Hand-over from the visit to a serviced-apartment operator

They need a bedside cabinet: one drawer over an open cubby, on four legs. They will take 2,000 a year for small bedrooms that already have a lacquered walnut suite. The suite's dresser has shallow drawer fronts, 60 to 75 mm high, each with two white-faced brass knobs about 20 mm across. Ours must share that look.

**Fit**
- The gap beside the bed is 620 mm wide. The room door swings past 380 mm from the wall, and nothing may stick out further.
- The mattress top is at 600 mm, and our top should be within 25 mm of it.
- Cleaners want 110 mm clear underneath.
- One person carries it upstairs: 18 kg at most, packed no higher than 530 mm.

**Use**
- The top takes 40 kg spread over it and the cubby 12 kg of books, each sagging less than 1 mm.
- The cubby is at least 450 mm wide and 220 mm high inside.
- The drawer takes 4 kg and things 80 mm tall, and opens at least 210 mm.
- Guests pull with one hand, often on one knob. That should take no more than 30 N, and a 60 N tug must do no damage.
- It must not tip with the loaded drawer fully open.
- Expect ten openings a day for ten years.
- Rooms are heated and dry in winter, damp in summer. Wet glasses stand on the top overnight.

**Maker**
A furniture factory. Its router reaches only one face of a board per clamping, and there are no bench hands to fit drawers one by one.

---

**What the brief comes down to**

Fully loaded, the legs carry 40 + 12 + 4 kg plus about 15 kg of cabinet, some 700 N. On an uneven floor two diagonal legs may take it all, 350 N each. The harder cases are the open drawer, which pulls the cabinet forward in a shallow space, and the hand on one knob, which skews the drawer.

**1. One drawer that looks like two**

Two real drawers would match the dresser. Between drawer frame and top frame there is 114 mm. A 22 mm rail between the drawers leaves 46 mm each, and 18 mm of bottom and 2 mm of play leave about 26 mm inside. The brief asks for 80 mm. So I make one front, 133 mm high, with a 1 mm deep vee along its middle. Each band is 66.5 mm high and has two knobs. Inside, the sides stand 94 mm above the bottom.

**2. A shallow case in plywood**

The door allows 380 mm. The top is 559 x 356 mm, and the knobs bring the depth to 364 mm. Solid walnut sides, 347 mm deep, would move about 3.5 mm at 1% seasonal movement and split against frames glued across them. I use 18 mm walnut-faced plywood with 3 mm solid edging. The frames can then be glued along their whole depth.

Two open frames of 22 mm maple tie the sides together; the lower one's front rail is walnut because it shows. Solid 22 mm panels would fill two openings of about 449 x 213 mm and add some 2.7 kg, which puts the cabinet at the 18 kg limit.

The cubby floor is 6 mm plywood on two base rails, 78 and 70 mm wide, so it spans only 203 mm. The front base rail passes in front of the sides and covers their feet.

**3. A top for wet glasses**

Lacquered veneer would mark under a wet glass. The top is 22 mm plywood with 10 mm walnut edging on three sides and 1 mm woodgrain phenolic laminate over both. Under 400 N across the 513 mm opening, the core alone sags 5 x 400 x 513³ / (384 x 7,000 x 307,000) = 0.3 mm. Eight screws hold it from below.

**4. Running true from one knob**

Steel side slides would take about 25 mm of drawer width and leave no room for a front dovetailed flush to the sides. I run the ash sides on maple runners with 0.5 mm PTFE tape.

Guided by the case alone, with 2 mm a side, the drawer could skew 4 mm in 128 mm at full stroke, or 1.8°. A centre guide with 0.5 mm a side holds it to 1 mm in 113 mm, or 0.5°. One knob, 191 mm off centre, would lock the guide at a friction of 113 / (2 x 191) = 0.30. The tape should stay at 0.05 to 0.1.

The drawer is 341 mm long, all but 2 mm of what the case takes. At 215 mm out, 123 mm remain between the front of the runner tape and the rear contact under the kickers. The head room there is 1.5 mm, so the front droops about 1.5 x 217 / 123 = 2.6 mm. Less head room would droop less, but the ash swells about 1.2 mm.

A walnut turn button behind the parting rail stops the drawer back at 215 mm. It turns on a 25 mm walnut block glued to the rail; without the block the drawer would open 240 mm and pull too hard. Turned flat from the cubby, it lets the drawer out.

**5. Legs that come off**

Fixed legs would make a 603 mm pack. Each leg has an M8 hanger bolt that screws into a tee nut in a maple cleat, with 13.5 mm of thread engaged. Without legs the cabinet is 480 mm high. The leg is walnut, 42 mm at the top and 21 mm at the tip. Its flat top seats on the cleat and takes the bending. Fully loaded, the cabinet tips at a sideways push of about 210 N on its top, which puts 105 N on each of two feet. That pulls their bolts with at most 105 x 123 / 21 = 615 N.

The legs sit under the base rails, 51 mm behind the top's front edge. Further forward they would steady the cabinet; the inset foot costs that, and the tipping stays open until the wall fixings under Weak spots are drawn and the operator has agreed to them.

**6. Knobs**

Brass, 19 mm across, with an ABS face glued in a 1.5 mm recess. An M4 screw passes through the front and engages 6 mm of thread. Its 12 mm washer spreads a 60 N tug at 60 / 97 mm² = 0.6 MPa.

**Making 2,000 a year**

- Plywood panels: panel saw. The sides' housings are all on the inner face, for one router clamping, and 6 mm deep, a third of the thickness; only the narrow rebate for the back goes 12 mm deep.
- Rails, runners, kickers: planed strip, 22 mm thick, with one size of 7 mm tenon. Runner and kicker are the same piece.
- Base rails, edgings, nosing: planed strip, sawn; the front base rail's ends are routed, and show edges are eased or rounded.
- Drawer: sawn and routed, with round-cornered machine dovetails that need no hand fitting. The front is turned over once for its vee.
- Guide, channel, button, stop block, cleats: sawn, routed or drilled in jigs.
- Laminate: pressed on oversize and trimmed with the edgings.
- Legs and knobs: turned. The 8,000 knob faces justify a mould; they have 3° of draft and the gate at the rim.
- Show wood is lacquered; running faces stay bare for the tape.
- Bought: screws, washers, staples, hanger bolts, tee nuts, PTFE tape, nylon glides and nails.

**Assembly**

1. Edge the sides. Edge the top core, press on the laminate and trim.
2. Glue up the base and both frames, with the stop block on the parting rail; fit guide and tapes while they are open.
3. Lay one side down, add base and frames, and close with the other side.
4. Put tee nuts in the cleats and screw the cleats under the base rails.
5. Screw on the top with a long driver, through 12 mm holes in the drawer frame.
6. Screw in the legs; they come off again for packing.
7. Glue up the drawer round its bottom, add channel and knobs, and slide it in.
8. Fit the turn button through the open back, then staple on the back.

**Check against the brief**

| Target | Verdict |
|---|---|
| 620 wide, 380 deep | met: 559 and 364 mm |
| Top at 600 ± 25 | met: 603 mm |
| 110 mm clear below | met: 123 mm under the cleats |
| 18 kg, packed 530 mm | met: about 15.4 kg, 480 mm |
| Top 40 kg, sag under 1 mm | met for a spread load: 0.3 mm |
| Cubby 12 kg, sag under 1 mm | met: about 0.25 mm, floor and rails |
| Cubby 450 x 220 | met: 513 x 252 mm, 244 under the turn button |
| Drawer 4 kg, contents 80 mm tall | met: 94 mm inside; 4 kg bends the 6 mm bottom, 308 mm from front to back, at 40 x 308 / (8 x 2,910) = 0.5 MPa, where plywood bears 20 or more |
| Opening 210 mm | met: 215 mm |
| One-hand pull up to 30 N | met by sum: 22 N on one knob at a friction of 0.1; to be measured |
| 60 N tug | to be tested on the glued drawer; at full stroke it lifts the rear legs first |
| No tipping, drawer open | met standing still; missed under a 22 N pull |
| Ten years' use | to be tested: 36,500 openings |
| Wet glasses overnight | to be tested, above all at the joint between laminate and edging |
| Dry winters, damp summers | to be tested: the drawer has 1.5 mm over its sides for 1.2 mm of swelling |
| Matching look | met: two 66.5 mm bands, 19 mm knobs |

**Weak spots**

- Pull: without the stop block the drawer would open 240 mm and load its contacts with about 180 N, and one knob would take up to 40 N if the friction reaches 0.1. At 215 mm a straight pull takes 6 to 13 N, and one knob about 0.1 x 114 / (1 - 0.34 - 0.15) = 22 N, with 114 N on the contacts from weight alone, 0.34 for the skew and 0.15 for the knob's height. A friction of 0.115 would already make it 30 N, so this pull is to be measured on a loaded drawer.
- Tipping: the open, loaded drawer leaves about 12.1 Nm in hand. A pull of 12.1 / 0.545 = 22 N on the upper knobs can lift the rear legs, and so can about 48 N pressed down on the drawer front. The shallow depth and inset legs cause this. The top frame's rear rail must be fixed rigidly to the wall near both ends, which also holds the cabinet when someone leans on a side edge; the operator has to accept holes in the wall, and fixings to suit it are still to be worked out. The model doesn't have these fixings yet, and it can't be released without them.
- Leaning: about 290 N on a side edge of the top tips the cabinet sideways.
- The top has laminate on one face only. Lacquer on the underside would slow moisture, but the model still has bare plywood there; it must be added, and flatness is to be tested.

design.py (build123d, millimetres) builds the pieces and their assembly, and ends with product, the parts list, where each made piece names the folder of its shop programs. Its other words: bodies: what moves as one, the first standing still; joins: how the copies of a body hold; joints: a tree, each at 0 in the pose drawn; holds_by: the pair that keeps a setting, or hand, or load; stops: copies that meet at the end of a range; order: each copy with the way it comes from, and how far; show: about six seconds of the product at work; carries: the load of its use; yearly: how many are made in a year; spec: the ratings, loads, sizes and flows of such a product.

FILE: design.py
"""Mid-century walnut nightstand: one drawer with a grooved front over an open cubby, on four turned legs.

Boards are modelled lying flat, as they are machined, with the grain along x.
"""
import math

from build123d import *


WIDTH, DEPTH, HEIGHT = 559, 356, 603
FIT = 0.2  # play in glued joints
EASE = 1  # eased edges

# Top
OVERHANG, REAR_OVERHANG = 5, 1
LAMINATE_T, LAMINATE_BEVEL = 1, 0.5
CORE_T = 22
TOP_EDGING_T = 10
CORE_W, CORE_D = WIDTH - 2 * TOP_EDGING_T, DEPTH - TOP_EDGING_T
TOP_Z = HEIGHT - LAMINATE_T - CORE_T

# Legs
LEG_X, LEG_Y = 177, 127
LEG_L, LEG_TIP_D, LEG_TIP_R = 119, 21, 3
LEG_TOP_D = 42
LEG_PILOT_D, LEG_PILOT_DEEP = 6, 32  # for the M8 hanger bolt
GLIDE_D, GLIDE_H, GLIDE_SINK = 15, 4, 1.5  # solid nylon, the nail's head sunk in it
CLEAT_L, CLEAT_W, CLEAT_T = 320, 80, 22
NUT_HOLE_D, NUT_SEAT_D, NUT_SEAT_DEEP = 10, 23, 2  # for the M8 tee nut
CLEAT_SCREW_X, CLEAT_SCREW_Y = 27, 132  # from the cleat's middle
CLEAT_Z = GLIDE_H + LEG_L

# Case
CASE_Z = CLEAT_Z + CLEAT_T
SIDE_T, SIDE_H = 18, TOP_Z - CASE_Z
SIDE_EDGING_T = 3
OPENING = WIDTH - 2 * OVERHANG - 2 * SIDE_T
DADO_DEEP, DADO_R = 6, 6
BACK_T, BACK_REBATE = 4, 12
BACK_W = OPENING + 2 * BACK_REBATE - 2 * FIT
FRONT_Y = -DEPTH / 2 + OVERHANG + SIDE_EDGING_T  # the plane of drawer front and parting rail
REAR_Y = DEPTH / 2 - REAR_OVERHANG
BACK_Y = REAR_Y - BACK_T
RAIL_L = OPENING + 2 * DADO_DEEP
BASE_T, BASE_L, BASE_PROUD, BASE_R = 19, 551, 8, 2
BASE_W, RELIEF_D = 70, 6
NOSING_W, NOSE_R = 6, 4
FLOOR_T, FLOOR_D = 6, BACK_Y - FRONT_Y - NOSING_W
STAPLE_ROW, STAPLE_COLUMN = (-170, 0, 170), (210, 295, 380, 500)  # x along the rails, z up the sides
STAPLE_SLANT = 30  # to the rails' grain

# Drawer frame and top frame
FRAME_T, FRONT_T = 22, 18
RUNNER_Z = 444  # the top of the drawer frame
RAIL_W, RUNNER_W = 56, 38
PARTING_W = FRONT_T + RAIL_W  # the drawer front shuts against the front top rail
TENON_T, TENON_L = 7, 21
MORTISE_W, MORTISE_DEEP = TENON_T + FIT, TENON_L + 1
FRAME_Y0, FRAME_Y1 = FRONT_Y + PARTING_W, BACK_Y - RAIL_W  # the rails' inner edges
FRAME_Y = (FRAME_Y0 + FRAME_Y1) / 2
RUNNER_L, RUNNER_X = FRAME_Y1 - FRAME_Y0, (RAIL_L - RUNNER_W) / 2
TOP_SCREW_X, TOP_SCREW_IN = (-195, -65, 65, 195), 15  # along the rail, and from its inner edge
DRIVER_HOLE_D = 12  # through the drawer frame, under each top screw

# Drawer; its heights count from the runners, under their tape
GAP = 2  # at the ends of the front
LIFT = 1  # of front and channel over the frame, and of the groove's roof over the guide
HEAD_ROOM = 2  # over the front, which swells up to 1.5; the tape leaves 1.5 over the ash sides, which swell 1.2
TAPE_T, TAPE_W, TAPE_IN = 0.5, 12, 2  # glide tape on runners and kickers; TAPE_IN: behind the rails' front edges
DRAWER_W = OPENING - 2 * GAP
DRAWER_Y = BACK_Y - GAP  # its rear face: the more of it stays in the case, the lighter it runs
DRAWER_L = DRAWER_Y - FRONT_Y
FRONT_H = TOP_Z - HEAD_ROOM - RUNNER_Z - LIFT
FALSE_GROOVE_Y, FALSE_GROOVE_DEEP = LIFT + FRONT_H / 2, 1
KNOB_X = 191
KNOB_SPOTS = [(x, FALSE_GROOVE_Y + y) for y in (FRONT_H / 4, -FRONT_H / 4) for x in (-KNOB_X, KNOB_X)]
WALL_T, WALL_H = 12, TOP_Z - FRAME_T - HEAD_ROOM - RUNNER_Z - TAPE_T  # drawer sides
END_T, END_LEAD = 15, 3  # drawer back, and the chamfer that lifts it onto the runners
INSIDE_W, INSIDE_L = DRAWER_W - 2 * WALL_T, DRAWER_L - FRONT_T - END_T
BOTTOM_T, BOTTOM_Y, BOTTOM_LAP = 6, 12, 5
GROOVE_W, GROOVE_DEEP = BOTTOM_T + 0.5, 5.5  # takes plywood at its thickest
GROOVE_Y, GROOVE_RUN = BOTTOM_Y + GROOVE_W / 2, INSIDE_W + 2 * GROOVE_DEEP
TAIL_D, TAIL_ANGLE, TAIL_L = 14, 14, 9  # half-blind machine dovetails
TAIL_FIRST, TAIL_PITCH, TAILS, TAIL_IN = 29, 23.5, 4, 4.5  # TAIL_IN: from the outer face to the centre of the round
TAIL_YS = [TAIL_FIRST + k * TAIL_PITCH for k in range(TAILS)]

# Centre guide, channel and out-stop
NOTCH_DEEP = 12  # in the drawer front, for the channel's end and the guide's nose
CHANNEL_L, CHANNEL_W, CHANNEL_T = DRAWER_L - FRONT_T + NOTCH_DEEP, 40, BOTTOM_Y - LIFT
GUIDE_L, GUIDE_W, GUIDE_T = CHANNEL_L - GAP, 22, 7
GUIDE_LEAD, GUIDE_TAPER = 5, 2.5  # its nose catches the channel wherever the case lets the drawer stray
GUIDE_TAPE_W, GUIDE_PLAY = 6, 0.5  # the play is for a side
CHANNEL_GROOVE = GUIDE_W + 2 * (TAPE_T + GUIDE_PLAY)
GUIDE_SCREW_IN = 25  # from the rails' inner edges
BUTTON_L, BUTTON_W, BUTTON_T, BUTTON_X = 38, 21, 12, 45  # upright it stops the drawer back; turned flat it lets the drawer out
STOP_BLOCK_W = 25  # between parting rail and button; a longer stroke would pull too hard on one knob
BUTTON_Y, BUTTON_Z = FRAME_Y0 + STOP_BLOCK_W + BUTTON_T, RUNNER_Z - FRAME_T / 2
STROKE = DRAWER_Y - END_T - BUTTON_Y

# Knob
KNOB_D, KNOB_L, KNOB_RIM, KNOB_BREAK = 19, 16, 3, 0.4
STEM_D, STEM_FLARE = 9, 3
RECESS_D, RECESS_DEEP = 16, 1.5
FACE_D, FACE_CROWN, FACE_DRAFT = RECESS_D - 0.3, 0.4, 3
KNOB_M, KNOB_PITCH, KNOB_THREAD, KNOB_DRILLED, KNOB_HOLE_D = 4, 0.7, 9, 11.5, 4.5  # M4 screw

# Bought fasteners
SCREW_D, SCREW_L, SCREW_HOLE_D, SCREW_PILOT_D = 4, 35, 4.5, 2.8
SMALL_D, SMALL_L, SMALL_HOLE_D, SMALL_PILOT_D = 3.5, 25, 4, 2.5
SCREW_PILOT_DEEP, SMALL_PILOT_DEEP = 14, 18
BUTTON_SCREW_L = 30
KNOB_SCREW_L, KNOB_SCREW_HEAD_D, KNOB_SCREW_HEAD_H = 25, 8, 3.1
BOLT_D, BOLT_PITCH, BOLT_L, BOLT_OUT, BOLT_SHANK, BOLT_WOOD, BOLT_LEAD = 8, 1.25, 50, 20, 7.1, 25, 3.6
NUT_H, NUT_FLANGE, NUT_T, NUT_BARREL, NUT_PRONG, NUT_PRONG_W = 15, 22, 1.5, 9.8, 7, 4.5
STAPLE_CROWN, STAPLE_LEG, STAPLE_T, STAPLE_W = 5.8, 20, 1, 1.25
NAIL_D, NAIL_L, NAIL_HEAD_D, NAIL_HEAD_H, NAIL_POINT = 1.6, 20, 3.8, 0.7, 2.6
WASHER_D, WASHER_BORE, WASHER_T = 12, 4.3, 1

# Screw places, in the coordinates of the piece that takes them
TOP_SCREWS = [(x, y) for y in (FRAME_Y0 - TOP_SCREW_IN, FRAME_Y1 + TOP_SCREW_IN) for x in TOP_SCREW_X]
TOP_RAIL_HOLES = [(x, TOP_SCREW_IN) for x in TOP_SCREW_X]
CLEAT_HOLES = [(x, y) for x in (-CLEAT_SCREW_Y, CLEAT_SCREW_Y) for y in (-CLEAT_SCREW_X, CLEAT_SCREW_X)]
CLEAT_SCREW_XS = [x + dx for x in (-LEG_X, LEG_X) for dx in (-CLEAT_SCREW_X, CLEAT_SCREW_X)]
BASE_PILOTS = [(x, -CLEAT_SCREW_Y - FRONT_Y) for x in CLEAT_SCREW_XS]
REAR_BASE_PILOTS = [(x, CLEAT_SCREW_Y - BACK_Y + BASE_W) for x in CLEAT_SCREW_XS]
GUIDE_HOLES = [(FRAME_Y0 - GUIDE_SCREW_IN - DRAWER_Y, 0), (FRAME_Y1 + GUIDE_SCREW_IN - DRAWER_Y, 0)]
GUIDE_PILOT, BUTTON_PILOT = (0, GUIDE_SCREW_IN, FRAME_T), (0, 0, FRAME_T / 2)

ON_FACE = (Align.CENTER, Align.CENTER, Align.MIN)
UNDER_FACE = (Align.CENTER, Align.CENTER, Align.MAX)
FROM_EDGE = (Align.CENTER, Align.MIN, Align.MIN)
FROM_EDGE_UNDER = (Align.CENTER, Align.MIN, Align.MAX)


def drilled(d, deep):
    """What a twist drill takes out, from z = 0 downward."""
    with BuildPart() as hole:
        with BuildSketch(Plane.XZ):
            Polygon((0, 0), (0, -deep - d / 2 / math.tan(math.radians(59))), (d / 2, -deep), (d / 2, 0), align=None)
        revolve(axis=Axis.Z)
    return hole.part


def top_edging(length, start, end):
    """A strip with its show face on y = 0; start and end say which ends are mitred."""
    with BuildPart() as edging:
        with BuildSketch():
            Polygon((-length / 2, 0), (length / 2, 0), (length / 2 - end * TOP_EDGING_T, TOP_EDGING_T),
                    (-length / 2 + start * TOP_EDGING_T, TOP_EDGING_T), align=None)
        extrude(amount=CORE_T)
        chamfer(edging.edges().filter_by(Axis.X).group_by(Axis.Y)[0].sort_by(Axis.Z)[0], EASE)
    return edging.part


def make_top_edging_front():
    return top_edging(WIDTH, True, True)


def make_top_edging_left():
    return top_edging(DEPTH, False, True)


def make_top_edging_right():
    return top_edging(DEPTH, True, False)


def make_top_core():
    with BuildPart() as core:
        with Locations((0, TOP_EDGING_T / 2)):
            Box(CORE_W, CORE_D, CORE_T, align=ON_FACE)
        with Locations(*[Location(spot, (180, 0, 0)) for spot in TOP_SCREWS]):
            add(drilled(SCREW_PILOT_D, SCREW_PILOT_DEEP), mode=Mode.SUBTRACT)
    return core.part


def make_top_laminate():
    with BuildPart() as laminate:
        Box(WIDTH, DEPTH, LAMINATE_T, align=ON_FACE)
        chamfer(laminate.edges().group_by(Axis.Z)[-1], LAMINATE_BEVEL)
    return laminate.part


def side(hand):
    """A case side: inner face on z = 0, x upward, y to the rear (hand 1) or to the front (hand -1)."""
    from_foot = (Align.MIN, Align.CENTER)
    with BuildPart() as panel:
        with BuildSketch():
            with Locations((0, (FRONT_Y + REAR_Y) / 2)):
                Rectangle(SIDE_H, REAR_Y - FRONT_Y, align=from_foot)
        extrude(amount=-SIDE_T)
        with BuildSketch():
            Rectangle(BASE_T + FLOOR_T, DEPTH, align=from_foot)  # rebate for the base rails and floor
            with Locations((RUNNER_Z - FRAME_T - CASE_Z, 0)):
                Rectangle(FRAME_T + FIT, DEPTH, align=from_foot)  # dado for the drawer frame
            with Locations((SIDE_H - FRAME_T, FRAME_Y0 - RAIL_W - DADO_R)):
                RectangleRounded(2 * FRAME_T, DEPTH, DADO_R, align=Align.MIN)  # stopped rebate for the top frame
        extrude(amount=-DADO_DEEP, mode=Mode.SUBTRACT)
        with Locations((0, BACK_Y)):
            Box(SIDE_H, BACK_T, BACK_REBATE, align=(Align.MIN, Align.MIN, Align.MAX), mode=Mode.SUBTRACT)
        if hand < 0:
            mirror(about=Plane.XZ, mode=Mode.REPLACE)
    return panel.part


def make_side_left():
    return side(-1)


def make_side_right():
    return side(1)


def make_side_edging():
    with BuildPart() as edging:
        Box(SIDE_H - BASE_T, SIDE_T, SIDE_EDGING_T, align=ON_FACE)
        chamfer(edging.edges().filter_by(Axis.X).group_by(Axis.Z)[-1], EASE)
    return edging.part


def make_floor():
    with BuildPart() as floor:
        Box(RAIL_L, FLOOR_D, FLOOR_T, align=FROM_EDGE)
    return floor.part


def make_floor_nosing():
    with BuildPart() as nosing:
        Box(RAIL_L, NOSING_W, FLOOR_T, align=FROM_EDGE)
        fillet(nosing.edges().filter_by(Axis.X).group_by(Axis.Y)[0].sort_by(Axis.Z)[-1], NOSE_R)
    return nosing.part


def make_base_rail():
    with BuildPart() as rail:
        with BuildSketch():
            Rectangle(RAIL_L, BASE_W, align=(Align.CENTER, Align.MIN))
            with Locations((-RAIL_L / 2, RELIEF_D / 2), (RAIL_L / 2, RELIEF_D / 2)):
                Circle(RELIEF_D / 2, mode=Mode.SUBTRACT)  # the cutter's run-out in the notches
            Rectangle(BASE_L, BASE_PROUD, align=(Align.CENTER, Align.MAX))  # passes in front of the sides
        extrude(amount=BASE_T)
        fillet(rail.edges().filter_by(Axis.X).group_by(Axis.Y)[0].sort_by(Axis.Z)[-1], BASE_R)
        with Locations(*[Location(spot, (180, 0, 0)) for spot in BASE_PILOTS]):
            add(drilled(SCREW_PILOT_D, SCREW_PILOT_DEEP), mode=Mode.SUBTRACT)
    return rail.part


def make_rear_base_rail():
    with BuildPart() as rail:
        Box(RAIL_L, BASE_W, BASE_T, align=FROM_EDGE)
        with Locations(*[Location(spot, (180, 0, 0)) for spot in REAR_BASE_PILOTS]):
            add(drilled(SCREW_PILOT_D, SCREW_PILOT_DEEP), mode=Mode.SUBTRACT)
    return rail.part


def frame_rail(width):
    """A rail with an open mortise at each end of its inner edge, which lies on y = 0."""
    with BuildPart() as rail:
        Box(RAIL_L, width, FRAME_T, align=FROM_EDGE)
        with BuildSketch(Plane.XZ):
            with Locations((-RAIL_L / 2, FRAME_T / 2), (RAIL_L / 2, FRAME_T / 2)):
                SlotCenterToCenter(2 * RUNNER_W, MORTISE_W)
        extrude(amount=-MORTISE_DEEP, mode=Mode.SUBTRACT)
    return rail.part


def drawer_rail(width, *pilots):
    """A rail of the drawer frame, with its pilot holes and the driver's way to the top screws."""
    with BuildPart() as rail:
        add(frame_rail(width))
        with Locations(*TOP_RAIL_HOLES):
            Hole(DRIVER_HOLE_D / 2)
        with Locations(*pilots):
            add(drilled(SMALL_PILOT_D, SMALL_PILOT_DEEP), mode=Mode.SUBTRACT)
    return rail.part


def make_parting_rail():
    return drawer_rail(PARTING_W, GUIDE_PILOT)


def make_rear_rail():
    return drawer_rail(RAIL_W, GUIDE_PILOT)


def make_top_rail():
    with BuildPart() as rail:
        add(frame_rail(RAIL_W))
        with Locations(*[Location(spot, (180, 0, 0)) for spot in TOP_RAIL_HOLES]):
            CounterSinkHole(SCREW_HOLE_D / 2, SCREW_D, counter_sink_angle=90)
    return rail.part


def make_runner():  # the same piece is a kicker in the top frame
    with BuildPart() as runner:
        Box(RUNNER_L, RUNNER_W, FRAME_T)
        Box(RUNNER_L + 2 * TENON_L, RUNNER_W, TENON_T)
    return runner.part


def guide_outline():
    """The centre guide from above, its rear end on x = 0."""
    w, nose = GUIDE_W / 2, -GUIDE_L
    with BuildSketch() as outline:
        Polygon((0, -w), (0, w), (nose + GUIDE_LEAD, w), (nose, w - GUIDE_TAPER), (nose, GUIDE_TAPER - w), (nose + GUIDE_LEAD, -w), align=None)
    return outline.sketch


def make_centre_guide():
    with BuildPart() as guide:
        extrude(guide_outline(), amount=-GUIDE_T)
        with Locations(*GUIDE_HOLES):
            CounterSinkHole(SMALL_HOLE_D / 2, SMALL_D, counter_sink_angle=90)
    return guide.part


def make_guide_tape():  # one length along both flanks and round the nose, so that no end can catch
    with BuildPart() as tape:
        with BuildSketch():
            offset(guide_outline(), amount=TAPE_T)
            add(guide_outline(), mode=Mode.SUBTRACT)
            split(bisect_by=Plane.YZ, keep=Keep.BOTTOM)
        extrude(amount=-GUIDE_TAPE_W)
    return tape.part


def glide_tape(length):
    with BuildPart() as tape:
        Box(length, TAPE_W, TAPE_T, align=(Align.MAX, Align.CENTER, Align.MIN))
    return tape.part


def make_runner_tape():
    return glide_tape(DRAWER_L - TAPE_IN)


def make_kicker_tape():
    return glide_tape(DRAWER_L - FRONT_T - TAPE_IN)


def make_turn_button():
    with BuildPart() as button:
        Box(BUTTON_L, BUTTON_W, BUTTON_T, align=UNDER_FACE)
        CounterSinkHole(SMALL_HOLE_D / 2, SMALL_D, counter_sink_angle=90)
    return button.part


def make_stop_block():  # the turn button's side lies on y = 0
    with BuildPart() as block:
        Box(BUTTON_L, STOP_BLOCK_W, FRAME_T, align=FROM_EDGE)
        with Locations(Location(BUTTON_PILOT, (90, 0, 0))):
            add(drilled(SMALL_PILOT_D, SMALL_PILOT_DEEP), mode=Mode.SUBTRACT)
    return block.part


def make_back():
    with BuildPart() as back:
        Box(BACK_W, SIDE_H, BACK_T, align=FROM_EDGE)
    return back.part


def make_cleat():
    with BuildPart() as cleat:
        Box(CLEAT_L, CLEAT_W, CLEAT_T, align=ON_FACE)
        with Locations((-LEG_Y, 0, CLEAT_T), (LEG_Y, 0, CLEAT_T)):
            CounterBoreHole(NUT_HOLE_D / 2, NUT_SEAT_D / 2, NUT_SEAT_DEEP)
        with Locations(*[Location(spot, (180, 0, 0)) for spot in CLEAT_HOLES]):
            CounterSinkHole(SCREW_HOLE_D / 2, SCREW_D, counter_sink_angle=90)
    return cleat.part


def make_leg():
    with BuildPart() as leg:
        Cone(LEG_TIP_D / 2, LEG_TOP_D / 2, LEG_L, align=UNDER_FACE)
        fillet(leg.edges().filter_by(GeomType.CIRCLE).sort_by(Axis.Z)[0], LEG_TIP_R)
        add(drilled(LEG_PILOT_D, LEG_PILOT_DEEP), mode=Mode.SUBTRACT)
    return leg.part


def drawer_end(lift, height, thickness, notch_deep):
    """Drawer front or back, inner face on z = 0, with dovetail sockets, a stopped groove for the bottom and a notch for the channel."""
    with BuildPart() as board:
        with Locations((0, lift)):
            Box(DRAWER_W, height, thickness, align=FROM_EDGE_UNDER)
        with BuildSketch(Plane.XY.offset(-TAIL_L)):
            with Locations(*[(x, y) for x in (-DRAWER_W / 2, DRAWER_W / 2) for y in TAIL_YS]):
                SlotCenterToCenter(2 * TAIL_IN, TAIL_D)
        extrude(amount=TAIL_L, taper=TAIL_ANGLE, mode=Mode.SUBTRACT)
        with BuildSketch():
            with Locations((0, GROOVE_Y)):
                SlotCenterToCenter(GROOVE_RUN, GROOVE_W)
        extrude(amount=-GROOVE_DEEP, mode=Mode.SUBTRACT)
        with BuildSketch():
            RectangleRounded(CHANNEL_W + FIT, 2 * (BOTTOM_Y + GROOVE_W), RELIEF_D / 2)
        extrude(amount=-notch_deep, mode=Mode.SUBTRACT)
    return board.part


def make_drawer_front():
    with BuildPart() as front:
        add(drawer_end(LIFT, FRONT_H, FRONT_T, NOTCH_DEEP))
        with BuildSketch(Plane.YZ):  # the vee that makes one front look like two
            with Locations((FALSE_GROOVE_Y, -FRONT_T)):
                RegularPolygon(FALSE_GROOVE_DEEP, 4)
        extrude(amount=DRAWER_W / 2, both=True, mode=Mode.SUBTRACT)
        with Locations(*KNOB_SPOTS):
            Hole(KNOB_HOLE_D / 2)
    return front.part


def make_drawer_back():
    with BuildPart() as back:
        add(drawer_end(TAPE_T, WALL_H, END_T, END_T))
        for row, size in ((0, END_LEAD), (-1, EASE)):  # the lower and upper rear edges
            chamfer(back.edges().filter_by(Axis.X).group_by(Axis.Z)[0].group_by(Axis.Y)[row], size)
    return back.part


def make_drawer_side():
    with BuildPart() as wall:
        with BuildSketch(Plane.YZ.offset(-INSIDE_L / 2 - TAIL_L)):  # tails, rounded on the inside to fill the sockets
            with Locations(*[(y, -WALL_T) for y in TAIL_YS]):
                SlotCenterToCenter(2 * TAIL_IN, TAIL_D - FIT, rotation=90)
        extrude(amount=TAIL_L, taper=TAIL_ANGLE)
        split(bisect_by=Plane.XY.offset(-WALL_T))
        mirror(about=Plane.YZ)
        with Locations((0, TAPE_T)):
            Box(INSIDE_L, WALL_H, WALL_T, align=FROM_EDGE_UNDER)
        with Locations((0, GROOVE_Y)):
            Box(INSIDE_L, GROOVE_W, GROOVE_DEEP, align=UNDER_FACE, mode=Mode.SUBTRACT)
    return wall.part


def make_drawer_bottom():
    with BuildPart() as bottom:
        Box(INSIDE_W + 2 * BOTTOM_LAP, INSIDE_L + 2 * BOTTOM_LAP, BOTTOM_T, align=ON_FACE)
    return bottom.part


def make_drawer_channel():
    with BuildPart() as channel:
        Box(CHANNEL_L, CHANNEL_W, CHANNEL_T, align=UNDER_FACE)
        Box(CHANNEL_L, CHANNEL_GROOVE, GUIDE_T, align=UNDER_FACE, mode=Mode.SUBTRACT)
    return channel.part

def make_knob():
    with BuildPart() as knob:
        Cylinder(STEM_D / 2, KNOB_L - KNOB_RIM, align=ON_FACE)
        with Locations((0, 0, KNOB_L)):
            Cylinder(KNOB_D / 2, KNOB_RIM, align=UNDER_FACE)
        rings = knob.edges().filter_by(GeomType.CIRCLE).group_by(SortBy.RADIUS)
        fillet(rings[0].sort_by(Axis.Z)[-1], STEM_FLARE)
        chamfer(knob.edges().filter_by(GeomType.CIRCLE).group_by(SortBy.RADIUS)[-1], KNOB_BREAK)
        with Locations((0, 0, KNOB_L)):
            Hole(RECESS_D / 2, RECESS_DEEP)
        with Locations(Rot(180, 0, 0)):
            add(drilled(KNOB_M - KNOB_PITCH, KNOB_DRILLED), mode=Mode.SUBTRACT)
            Hole(KNOB_M / 2, KNOB_THREAD)
    return knob.part


def make_knob_face():
    """A white disc with a low crown; the edge of the crown lies on z = 0."""
    foot = FACE_D / 2 - RECESS_DEEP * math.tan(math.radians(FACE_DRAFT))
    crown_r = (FACE_D**2 / 4 + FACE_CROWN**2) / (2 * FACE_CROWN)
    with BuildPart() as face:
        with BuildSketch(Plane.XZ):
            with BuildLine():
                Polyline((0, FACE_CROWN), (0, -RECESS_DEEP), (foot, -RECESS_DEEP), (FACE_D / 2, 0))
                RadiusArc((0, FACE_CROWN), (FACE_D / 2, 0), crown_r)
            make_face()
        revolve(axis=Axis.Z)
    return face.part

def make_wood_screw(d, length):
    with BuildPart() as screw:
        with BuildSketch(Plane.XZ):
            Polygon((0, 0), (0, -length), (d / 2, 1.2 * d - length), (d / 2, -d / 2), (d, 0), align=None)
        revolve(axis=Axis.Z)
        with PolarLocations(0, 2, angular_range=180):
            Box(d, d / 5, d / 3, align=UNDER_FACE, mode=Mode.SUBTRACT)  # cross recess
    return screw.part


def make_knob_screw():
    with BuildPart() as screw:
        Cylinder(KNOB_SCREW_HEAD_D / 2, KNOB_SCREW_HEAD_H, align=ON_FACE)
        fillet(screw.edges().sort_by(Axis.Z)[-1], KNOB_SCREW_HEAD_H / 2)
        Cylinder(KNOB_M / 2, KNOB_SCREW_L, align=UNDER_FACE)
        with Locations((0, 0, KNOB_SCREW_HEAD_H)), PolarLocations(0, 2, angular_range=180):
            Box(KNOB_M, KNOB_M / 5, KNOB_M / 2, align=UNDER_FACE, mode=Mode.SUBTRACT)  # cross recess
    return screw.part


def make_hanger_bolt():
    tip = BOLT_OUT - BOLT_L
    with BuildPart() as bolt:
        with BuildSketch(Plane.XZ):
            Polygon((0, tip), (BOLT_D / 2, tip + BOLT_D), (BOLT_D / 2, tip + BOLT_WOOD), (BOLT_SHANK / 2, tip + BOLT_WOOD),
                    (BOLT_SHANK / 2, 0), (BOLT_D / 2, 0), (BOLT_D / 2, BOLT_OUT), (0, BOLT_OUT), align=None)
        revolve(axis=Axis.Z)
    return bolt.part


def make_tee_nut():
    r = NUT_FLANGE / 2
    with BuildPart() as nut:
        with BuildSketch():
            Circle(r)
            with PolarLocations(0, 4):  # where the prongs were cut from the flange
                Polygon((r - NUT_PRONG_W, 0), (r + NUT_T, 0), (r, NUT_PRONG), align=None, mode=Mode.SUBTRACT)
        extrude(amount=NUT_T)
        with BuildSketch(*[Plane.XZ.rotated((0, 0, a)) for a in range(0, 360, 90)]):
            Polygon((r - NUT_PRONG_W, NUT_T), (r - NUT_PRONG_W, 0), (r - 0.8, -NUT_PRONG), (r - 0.3, 0), (r - 0.3, NUT_T), align=None)
        extrude(amount=NUT_T)
        with Locations((0, 0, NUT_T)):
            Cylinder(NUT_BARREL / 2, NUT_H, align=UNDER_FACE)
        Hole(BOLT_D / 2)
    return nut.part


def make_glide():
    with BuildPart() as glide:
        Cylinder(GLIDE_D / 2, GLIDE_H, align=ON_FACE)
        fillet(glide.edges().sort_by(Axis.Z)[-1], EASE)
        with Locations((0, 0, GLIDE_H)):
            CounterBoreHole(NAIL_D / 2, NAIL_HEAD_D / 2 + FIT, GLIDE_SINK)
    return glide.part


def make_nail():
    tip = NAIL_HEAD_H - NAIL_L
    with BuildPart() as nail:
        with BuildSketch(Plane.XZ):
            Polygon((0, tip), (NAIL_D / 2, tip + NAIL_POINT), (NAIL_D / 2, 0), (0, 0), align=None)
        revolve(axis=Axis.Z)
        Cylinder(NAIL_HEAD_D / 2, NAIL_HEAD_H, align=ON_FACE)
    return nail.part


def make_knob_washer():
    with BuildPart() as washer:
        Cylinder(WASHER_D / 2, WASHER_T, align=ON_FACE)
        Hole(WASHER_BORE / 2)
    return washer.part


def make_staple():
    with BuildPart() as staple:
        with Locations((0, 0, STAPLE_T)):
            Box(STAPLE_CROWN, STAPLE_W, STAPLE_LEG, align=UNDER_FACE)
        Box(STAPLE_CROWN - 2 * STAPLE_T, STAPLE_W, STAPLE_LEG, align=UNDER_FACE, mode=Mode.SUBTRACT)
    return staple.part


LEFT, RIGHT, FORE, AFT, DOWN, UP = (-1, 0, 0), (1, 0, 0), (0, -1, 0), (0, 1, 0), (0, 0, -1), (0, 0, 1)


def place(x, y, z, along=RIGHT, facing=UP):
    """Where a piece lies, with the ways that its own x and z point."""
    return Plane((x, y, z), x_dir=along, z_dir=facing).location


if __name__ == "__main__":
    side_edging, top_rail, runner = make_side_edging(), make_top_rail(), make_runner()
    runner_tape, kicker_tape = make_runner_tape(), make_kicker_tape()
    cleat, leg, wall = make_cleat(), make_leg(), make_drawer_side()
    knob, knob_face, knob_screw, washer = make_knob(), make_knob_face(), make_knob_screw(), make_knob_washer()
    screw, small_screw = make_wood_screw(SCREW_D, SCREW_L), make_wood_screw(SMALL_D, SMALL_L)
    bolt, nut, glide, nail, staple = make_hanger_bolt(), make_tee_nut(), make_glide(), make_nail(), make_staple()

    hands = (-1, 1)
    legs = [(h * LEG_X, y) for h in hands for y in (-LEG_Y, LEG_Y)]
    inside_y = FRONT_Y + FRONT_T
    middle_y = inside_y + INSIDE_L / 2
    tape_x = (DRAWER_W - WALL_T) / 2
    rear_rails = (CASE_Z + BASE_T / 2, RUNNER_Z - FRAME_T / 2, TOP_Z - FRAME_T / 2)
    staples = [place(x, REAR_Y, z, RIGHT, AFT) * Rot(0, 0, STAPLE_SLANT) for z in rear_rails for x in STAPLE_ROW]
    staples += [place(h * (OPENING + BACK_REBATE) / 2, REAR_Y, z, UP, AFT) for h in hands for z in STAPLE_COLUMN]

    assembly = Compound(children=[
        place(0, 0, TOP_Z) * make_top_core(),  # Top core-1
        place(0, -DEPTH / 2, TOP_Z) * make_top_edging_front(),  # Top edging front-1
        place(-WIDTH / 2, 0, TOP_Z, FORE) * make_top_edging_left(),  # Top edging left-1
        place(WIDTH / 2, 0, TOP_Z, AFT) * make_top_edging_right(),  # Top edging right-1
        place(0, 0, TOP_Z + CORE_T) * make_top_laminate(),  # Top laminate-1
        place(-OPENING / 2, 0, CASE_Z, UP, RIGHT) * make_side_left(),  # Side left-1
        place(OPENING / 2, 0, CASE_Z, UP, LEFT) * make_side_right(),  # Side right-1
        *[place(h * (OPENING + SIDE_T) / 2, FRONT_Y, (CASE_Z + BASE_T + TOP_Z) / 2, UP, FORE) * side_edging for h in hands],  # Side edging
        place(0, FRONT_Y + NOSING_W, CASE_Z + BASE_T) * make_floor(),  # Floor-1
        place(0, FRONT_Y, CASE_Z + BASE_T) * make_floor_nosing(),  # Floor nosing-1
        place(0, FRONT_Y, CASE_Z) * make_base_rail(),  # Base rail-1
        place(0, BACK_Y - BASE_W, CASE_Z) * make_rear_base_rail(),  # Rear base rail-1
        place(0, FRAME_Y0, RUNNER_Z - FRAME_T, LEFT) * make_parting_rail(),  # Parting rail-1
        place(0, FRAME_Y1, RUNNER_Z - FRAME_T) * make_rear_rail(),  # Rear rail-1
        *[place(h * RUNNER_X, FRAME_Y, RUNNER_Z - FRAME_T / 2, AFT) * runner for h in hands],  # Runner
        place(0, FRAME_Y0, TOP_Z - FRAME_T, LEFT) * top_rail,  # Top rail-1
        place(0, FRAME_Y1, TOP_Z - FRAME_T) * top_rail,  # Top rail-2
        *[place(h * RUNNER_X, FRAME_Y, TOP_Z - FRAME_T / 2, AFT) * runner for h in hands],  # Kicker
        *[place(x, y, TOP_Z - FRAME_T, facing=DOWN) * screw for x, y in TOP_SCREWS],  # Top screw
        place(0, DRAWER_Y, RUNNER_Z + GUIDE_T, AFT) * make_centre_guide(),  # Centre guide-1
        *[place(0, DRAWER_Y + y, RUNNER_Z + GUIDE_T) * small_screw for y, _ in GUIDE_HOLES],  # Guide screw
        place(0, DRAWER_Y, RUNNER_Z + GUIDE_T, AFT) * make_guide_tape(),  # Guide tape-1
        *[place(h * tape_x, DRAWER_Y, RUNNER_Z, AFT) * runner_tape for h in hands],  # Runner tape
        *[place(h * tape_x, DRAWER_Y, TOP_Z - FRAME_T, AFT, DOWN) * kicker_tape for h in hands],  # Kicker tape
        place(BUTTON_X, FRAME_Y0 + STOP_BLOCK_W, RUNNER_Z - FRAME_T, LEFT) * make_stop_block(),  # Stop block-1
        place(BUTTON_X, BUTTON_Y, BUTTON_Z, UP, AFT) * make_turn_button(),  # Turn button-1
        place(BUTTON_X, BUTTON_Y, BUTTON_Z, UP, AFT) * make_wood_screw(SMALL_D, BUTTON_SCREW_L),  # Button screw-1
        place(0, BACK_Y, CASE_Z, LEFT, AFT) * make_back(),  # Back-1
        *[spot * staple for spot in staples],  # Staple
        *[place(h * LEG_X, 0, CLEAT_Z, AFT) * cleat for h in hands],  # Cleat
        *[place(h * LEG_X + x, y, CLEAT_Z, facing=DOWN) * screw for h in hands for y, x in CLEAT_HOLES],  # Cleat screw
        *[place(x, y, CASE_Z - NUT_SEAT_DEEP) * nut for x, y in legs],  # Tee nut
        *[place(x, y, CLEAT_Z) * leg for x, y in legs],  # Leg
        *[place(x, y, CLEAT_Z) * bolt for x, y in legs],  # Hanger bolt
        *[place(x, y, GLIDE_H, facing=DOWN) * glide for x, y in legs],  # Glide
        *[place(x, y, GLIDE_SINK, facing=DOWN) * nail for x, y in legs],  # Glide nail
        place(0, inside_y, RUNNER_Z, LEFT, AFT) * make_drawer_front(),  # Drawer front-1
        place(0, inside_y + INSIDE_L, RUNNER_Z, RIGHT, FORE) * make_drawer_back(),  # Drawer back-1
        place(-INSIDE_W / 2, middle_y, RUNNER_Z, AFT, RIGHT) * wall,  # Drawer side-1
        place(INSIDE_W / 2, middle_y, RUNNER_Z, FORE, LEFT) * wall,  # Drawer side-2
        place(0, middle_y, RUNNER_Z + BOTTOM_Y) * make_drawer_bottom(),  # Drawer bottom-1
        place(0, DRAWER_Y - CHANNEL_L / 2, RUNNER_Z + LIFT, AFT, DOWN) * make_drawer_channel(),  # Drawer channel-1
        *[place(x, FRONT_Y, RUNNER_Z + z, facing=FORE) * knob for x, z in KNOB_SPOTS],  # Knob
        *[place(x, FRONT_Y - KNOB_L, RUNNER_Z + z, facing=FORE) * knob_face for x, z in KNOB_SPOTS],  # Knob face
        *[place(x, inside_y, RUNNER_Z + z, facing=AFT) * washer for x, z in KNOB_SPOTS],  # Knob washer
        *[place(x, inside_y + WASHER_T, RUNNER_Z + z, facing=AFT) * knob_screw for x, z in KNOB_SPOTS],  # Knob screw
    ])


def copies(name, count):
    return [f"{name}-{n + 1}" for n in range(count)]


def made(name, material, finish):
    return {name: {"folder": name.lower().replace(" ", "_"), "material": material, "finish": finish}}


def tape(name, width, grams):
    bought = f"self-adhesive PTFE glide tape {width} x {TAPE_T}"
    return {name: {"bought": bought, "material": "PTFE", "finish": "#7a6648 plastic", "grams": grams}}


def put(what, way, travel=40):
    return {"put": [what] if isinstance(what, str) else what, "from": way, "travel": travel}


def group(name, first, *steps):
    return {"group": name, "steps": [{"put": [first]}, *steps]}


def glued(piece, *others):
    return [[piece, other, "glue"] for other in others]


SHOW_WOOD, LEG_WOOD, LAMINATE = "#ab681e walnut", "#63361a walnut", "#98713f walnut"  # amber lacquer, darker legs, a greyer top
FRAMES = ["Base rail-1", "Rear base rail-1", "Floor-1", "Parting rail-1", "Rear rail-1", "Top rail-1", "Top rail-2"]
TOP_EDGINGS = ["Top edging front-1", "Top edging left-1", "Top edging right-1"]
DRAWER = ["Drawer front-1", "Drawer back-1", "Drawer bottom-1", "Drawer channel-1", *copies("Drawer side", 2),
          *copies("Knob", 4), *copies("Knob face", 4), *copies("Knob washer", 4), *copies("Knob screw", 4)]

product = {
    "name": "Mid-century nightstand",
    "yearly": 2000,
    "pieces": {
        **made("Top core", "plywood", "plywood"),
        **made("Top laminate", "phenolic laminate", LAMINATE),  # its walnut grain is printed
        **made("Top edging front", "walnut", SHOW_WOOD),
        **made("Top edging left", "walnut", SHOW_WOOD),
        **made("Top edging right", "walnut", SHOW_WOOD),
        **made("Side left", "plywood", SHOW_WOOD),  # sides, floor and back are walnut-veneered plywood
        **made("Side right", "plywood", SHOW_WOOD),
        **made("Side edging", "walnut", SHOW_WOOD),
        **made("Floor", "plywood", SHOW_WOOD),
        **made("Floor nosing", "walnut", SHOW_WOOD),
        **made("Base rail", "walnut", SHOW_WOOD),
        **made("Rear base rail", "maple", "maple"),
        **made("Parting rail", "walnut", SHOW_WOOD),
        **made("Rear rail", "maple", "maple"),
        **made("Top rail", "maple", "maple"),
        **made("Runner", "maple", "maple"),
        "Kicker": {"folder": "runner", "material": "maple", "finish": "maple"},
        **made("Centre guide", "maple", "maple"),
        **made("Stop block", "walnut", "walnut"),
        **made("Turn button", "walnut", "walnut"),
        **made("Back", "plywood", SHOW_WOOD),
        **made("Cleat", "maple", LEG_WOOD),  # stained to match the legs
        **made("Leg", "walnut", LEG_WOOD),
        **made("Drawer front", "walnut", SHOW_WOOD),
        **made("Drawer back", "ash", "ash"),
        **made("Drawer side", "ash", "ash"),
        **made("Drawer bottom", "plywood", "plywood"),
        **made("Drawer channel", "maple", "maple"),
        **made("Knob", "brass C360", "brass"),
        **made("Knob face", "ABS", "#f6f2dc plastic"),
        "Top screw": {"bought": f"WOOD {SCREW_D}x{SCREW_L}"},
        "Cleat screw": {"bought": f"WOOD {SCREW_D}x{SCREW_L}"},
        "Guide screw": {"bought": f"WOOD {SMALL_D}x{SMALL_L}"},
        "Button screw": {"bought": f"WOOD {SMALL_D}x{BUTTON_SCREW_L}"},
        **tape("Runner tape", TAPE_W, 4.5),
        **tape("Kicker tape", TAPE_W, 4.2),
        **tape("Guide tape", GUIDE_TAPE_W, 4.5),
        "Knob screw": {"bought": f"ISO7045 M{KNOB_M}x{KNOB_SCREW_L}"},
        "Hanger bolt": {"bought": "hanger bolt M8 x 50, zinc steel", "material": "zinc steel", "finish": "zinc steel", "grams": 11.8, "threads": [
            {"male": True, "d": BOLT_D, "pitch": BOLT_PITCH, "from": [0, 0, 0], "to": [0, 0, BOLT_OUT]},
            {"male": True, "d": BOLT_D, "pitch": -BOLT_LEAD, "from": [0, 0, BOLT_OUT - BOLT_L + BOLT_WOOD], "to": [0, 0, BOLT_OUT - BOLT_L]}]},
        "Tee nut": {"bought": "tee nut M8 x 15, four prongs, steel", "material": "mild steel", "finish": "zinc steel", "grams": 7.1, "threads": [
            {"male": False, "d": BOLT_D, "pitch": BOLT_PITCH, "from": [0, 0, NUT_T - NUT_H], "to": [0, 0, NUT_T]}]},
        "Glide": {"bought": "nylon floor glide 15 x 4", "material": "PA6", "finish": "#3a2a1c plastic", "grams": 0.75},
        "Glide nail": {"bought": "nail 1.6 x 20, flat head 3.8, steel", "material": "mild steel wire", "finish": "bright steel", "grams": 0.331},
        "Knob washer": {"bought": "large or penny washer ISO7093 M4, 12 x 1, zinc steel", "material": "mild steel", "finish": "zinc steel", "grams": 0.77},
        "Staple": {"bought": "staple 90/20, narrow crown 5.8 x leg 20, 18 gauge", "material": "zinc steel", "finish": "zinc steel", "grams": 0.43},
    },
    "bodies": {"case": ["Side left-1"], "drawer": DRAWER, "button": ["Turn button-1"]},
    "joins": [
        *glued("Top core-1", *TOP_EDGINGS),
        *glued("Top laminate-1", "Top core-1", *TOP_EDGINGS),
        *glued("Side left-1", "Side edging-1", "Runner-1", "Kicker-1", *FRAMES),
        *glued("Side right-1", "Side edging-2", "Runner-2", "Kicker-2", *FRAMES),
        *glued("Floor-1", "Floor nosing-1", "Base rail-1", "Rear base rail-1"),
        *glued("Base rail-1", "Floor nosing-1"),
        *glued("Parting rail-1", *copies("Runner", 2), "Centre guide-1", "Stop block-1"),
        *glued("Rear rail-1", *copies("Runner", 2), "Centre guide-1"),
        *glued("Centre guide-1", "Guide tape-1"),
        *[[f"{strip} tape-{n}", f"{strip}-{n}", "glue"] for strip in ("Runner", "Kicker") for n in (1, 2)],
        *glued("Top rail-1", *copies("Kicker", 2)),
        *glued("Top rail-2", *copies("Kicker", 2)),
        *glued("Drawer front-1", *copies("Drawer side", 2), "Drawer channel-1"),
        *glued("Drawer back-1", *copies("Drawer side", 2), "Drawer channel-1"),
        *glued("Drawer bottom-1", "Drawer channel-1"),
        *[[f"Knob face-{n}", f"Knob-{n}", "glue"] for n in (1, 2, 3, 4)],
    ],
    "joints": [{"name": "pull", "type": "slide", "on": "case", "moves": "drawer", "at": [0, FRONT_Y, RUNNER_Z], "axis": FORE, "range": [0, STROKE]},
               {"name": "release", "type": "hinge", "on": "case", "moves": "button", "at": [BUTTON_X, BUTTON_Y, BUTTON_Z], "axis": AFT,
                "holds_by": ["Button screw-1", "Turn button-1"]}],
    "stops": [{"joint": "pull", "at": 0, "between": ["Drawer front-1", "Top rail-1"]},
              {"joint": "pull", "at": STROKE, "between": ["Drawer back-1", "Turn button-1"]}],
    "order": [
        group("left side", "Side left-1", put("Side edging-1", FORE)),
        group("right side", "Side right-1", put("Side edging-2", FORE)),
        group("base", "Floor-1", put("Floor nosing-1", FORE), put(["Base rail-1", "Rear base rail-1"], DOWN)),
        group("drawer frame", "Parting rail-1", put("Stop block-1", AFT), put(copies("Runner", 2), AFT), put("Rear rail-1", AFT),
              put("Centre guide-1", UP), put(copies("Guide screw", 2), UP), put(["Guide tape-1", *copies("Runner tape", 2)], UP)),
        group("top frame", "Top rail-1", put(copies("Kicker", 2), AFT), put("Top rail-2", AFT), put(copies("Kicker tape", 2), DOWN)),
        group("top", "Top core-1", put("Top edging front-1", FORE), put("Top edging left-1", LEFT), put("Top edging right-1", RIGHT),
              put("Top laminate-1", UP)),  # the edgings are levelled, the laminate is pressed on oversize, and the whole top is routed to size
        *[group(f"cleat {n}", f"Cleat-{n}", put([f"Tee nut-{2 * n - 1}", f"Tee nut-{2 * n}"], UP)) for n in (1, 2)],
        *[group(f"leg {n}", f"Leg-{n}", put(f"Hanger bolt-{n}", UP), put(f"Glide-{n}", DOWN), put(f"Glide nail-{n}", DOWN))
          for n in (1, 2, 3, 4)],
        *[group(f"knob {n}", f"Knob-{n}", put(f"Knob face-{n}", FORE)) for n in (1, 2, 3, 4)],
        group("drawer", "Drawer bottom-1", put("Drawer front-1", FORE), put("Drawer back-1", AFT), put("Drawer side-1", LEFT),
              put("Drawer side-2", RIGHT), put("Drawer channel-1", DOWN), *[put(f"@knob {n}", FORE) for n in (1, 2, 3, 4)],
              put(copies("Knob washer", 4), AFT), put(copies("Knob screw", 4), AFT)),
        {"put": ["@left side"]},
        *[put(frame, RIGHT) for frame in ("@base", "@drawer frame", "@top frame", "@right side")],
        put("@cleat 1", DOWN), put("@cleat 2", DOWN), put(copies("Cleat screw", 8), DOWN),
        put("@top", UP), put(copies("Top screw", len(TOP_SCREWS)), DOWN),
        *[put(f"@leg {n}", DOWN) for n in (1, 2, 3, 4)],
        put("@drawer", FORE, DEPTH),
        *[{"put": [copy], "path": [[0, 40, 0], [0, 0, -60], [0, DEPTH, 0]]} for copy in ("Turn button-1", "Button screw-1")],  # through the open back
        put("Back-1", AFT), put(copies("Staple", 3 * len(STAPLE_ROW) + 2 * len(STAPLE_COLUMN)), AFT),
    ],
    "show": [{"move": {"pull": STROKE}, "seconds": 2}, {"move": {"pull": STROKE}, "seconds": 1.5}, {"move": {"pull": 0}, "seconds": 2}],
    "carries": [{"on": ["Top laminate-1"], "newtons": 500}, {"on": ["Floor-1"], "newtons": 150}, {"on": ["Drawer bottom-1"], "newtons": 50}],
    "spec": {"size": [WIDTH, DEPTH / 2 - FRONT_Y + KNOB_L, HEIGHT], "loads": [{"on": "Knob-1", "newtons": 70, "way": FORE}]},
}
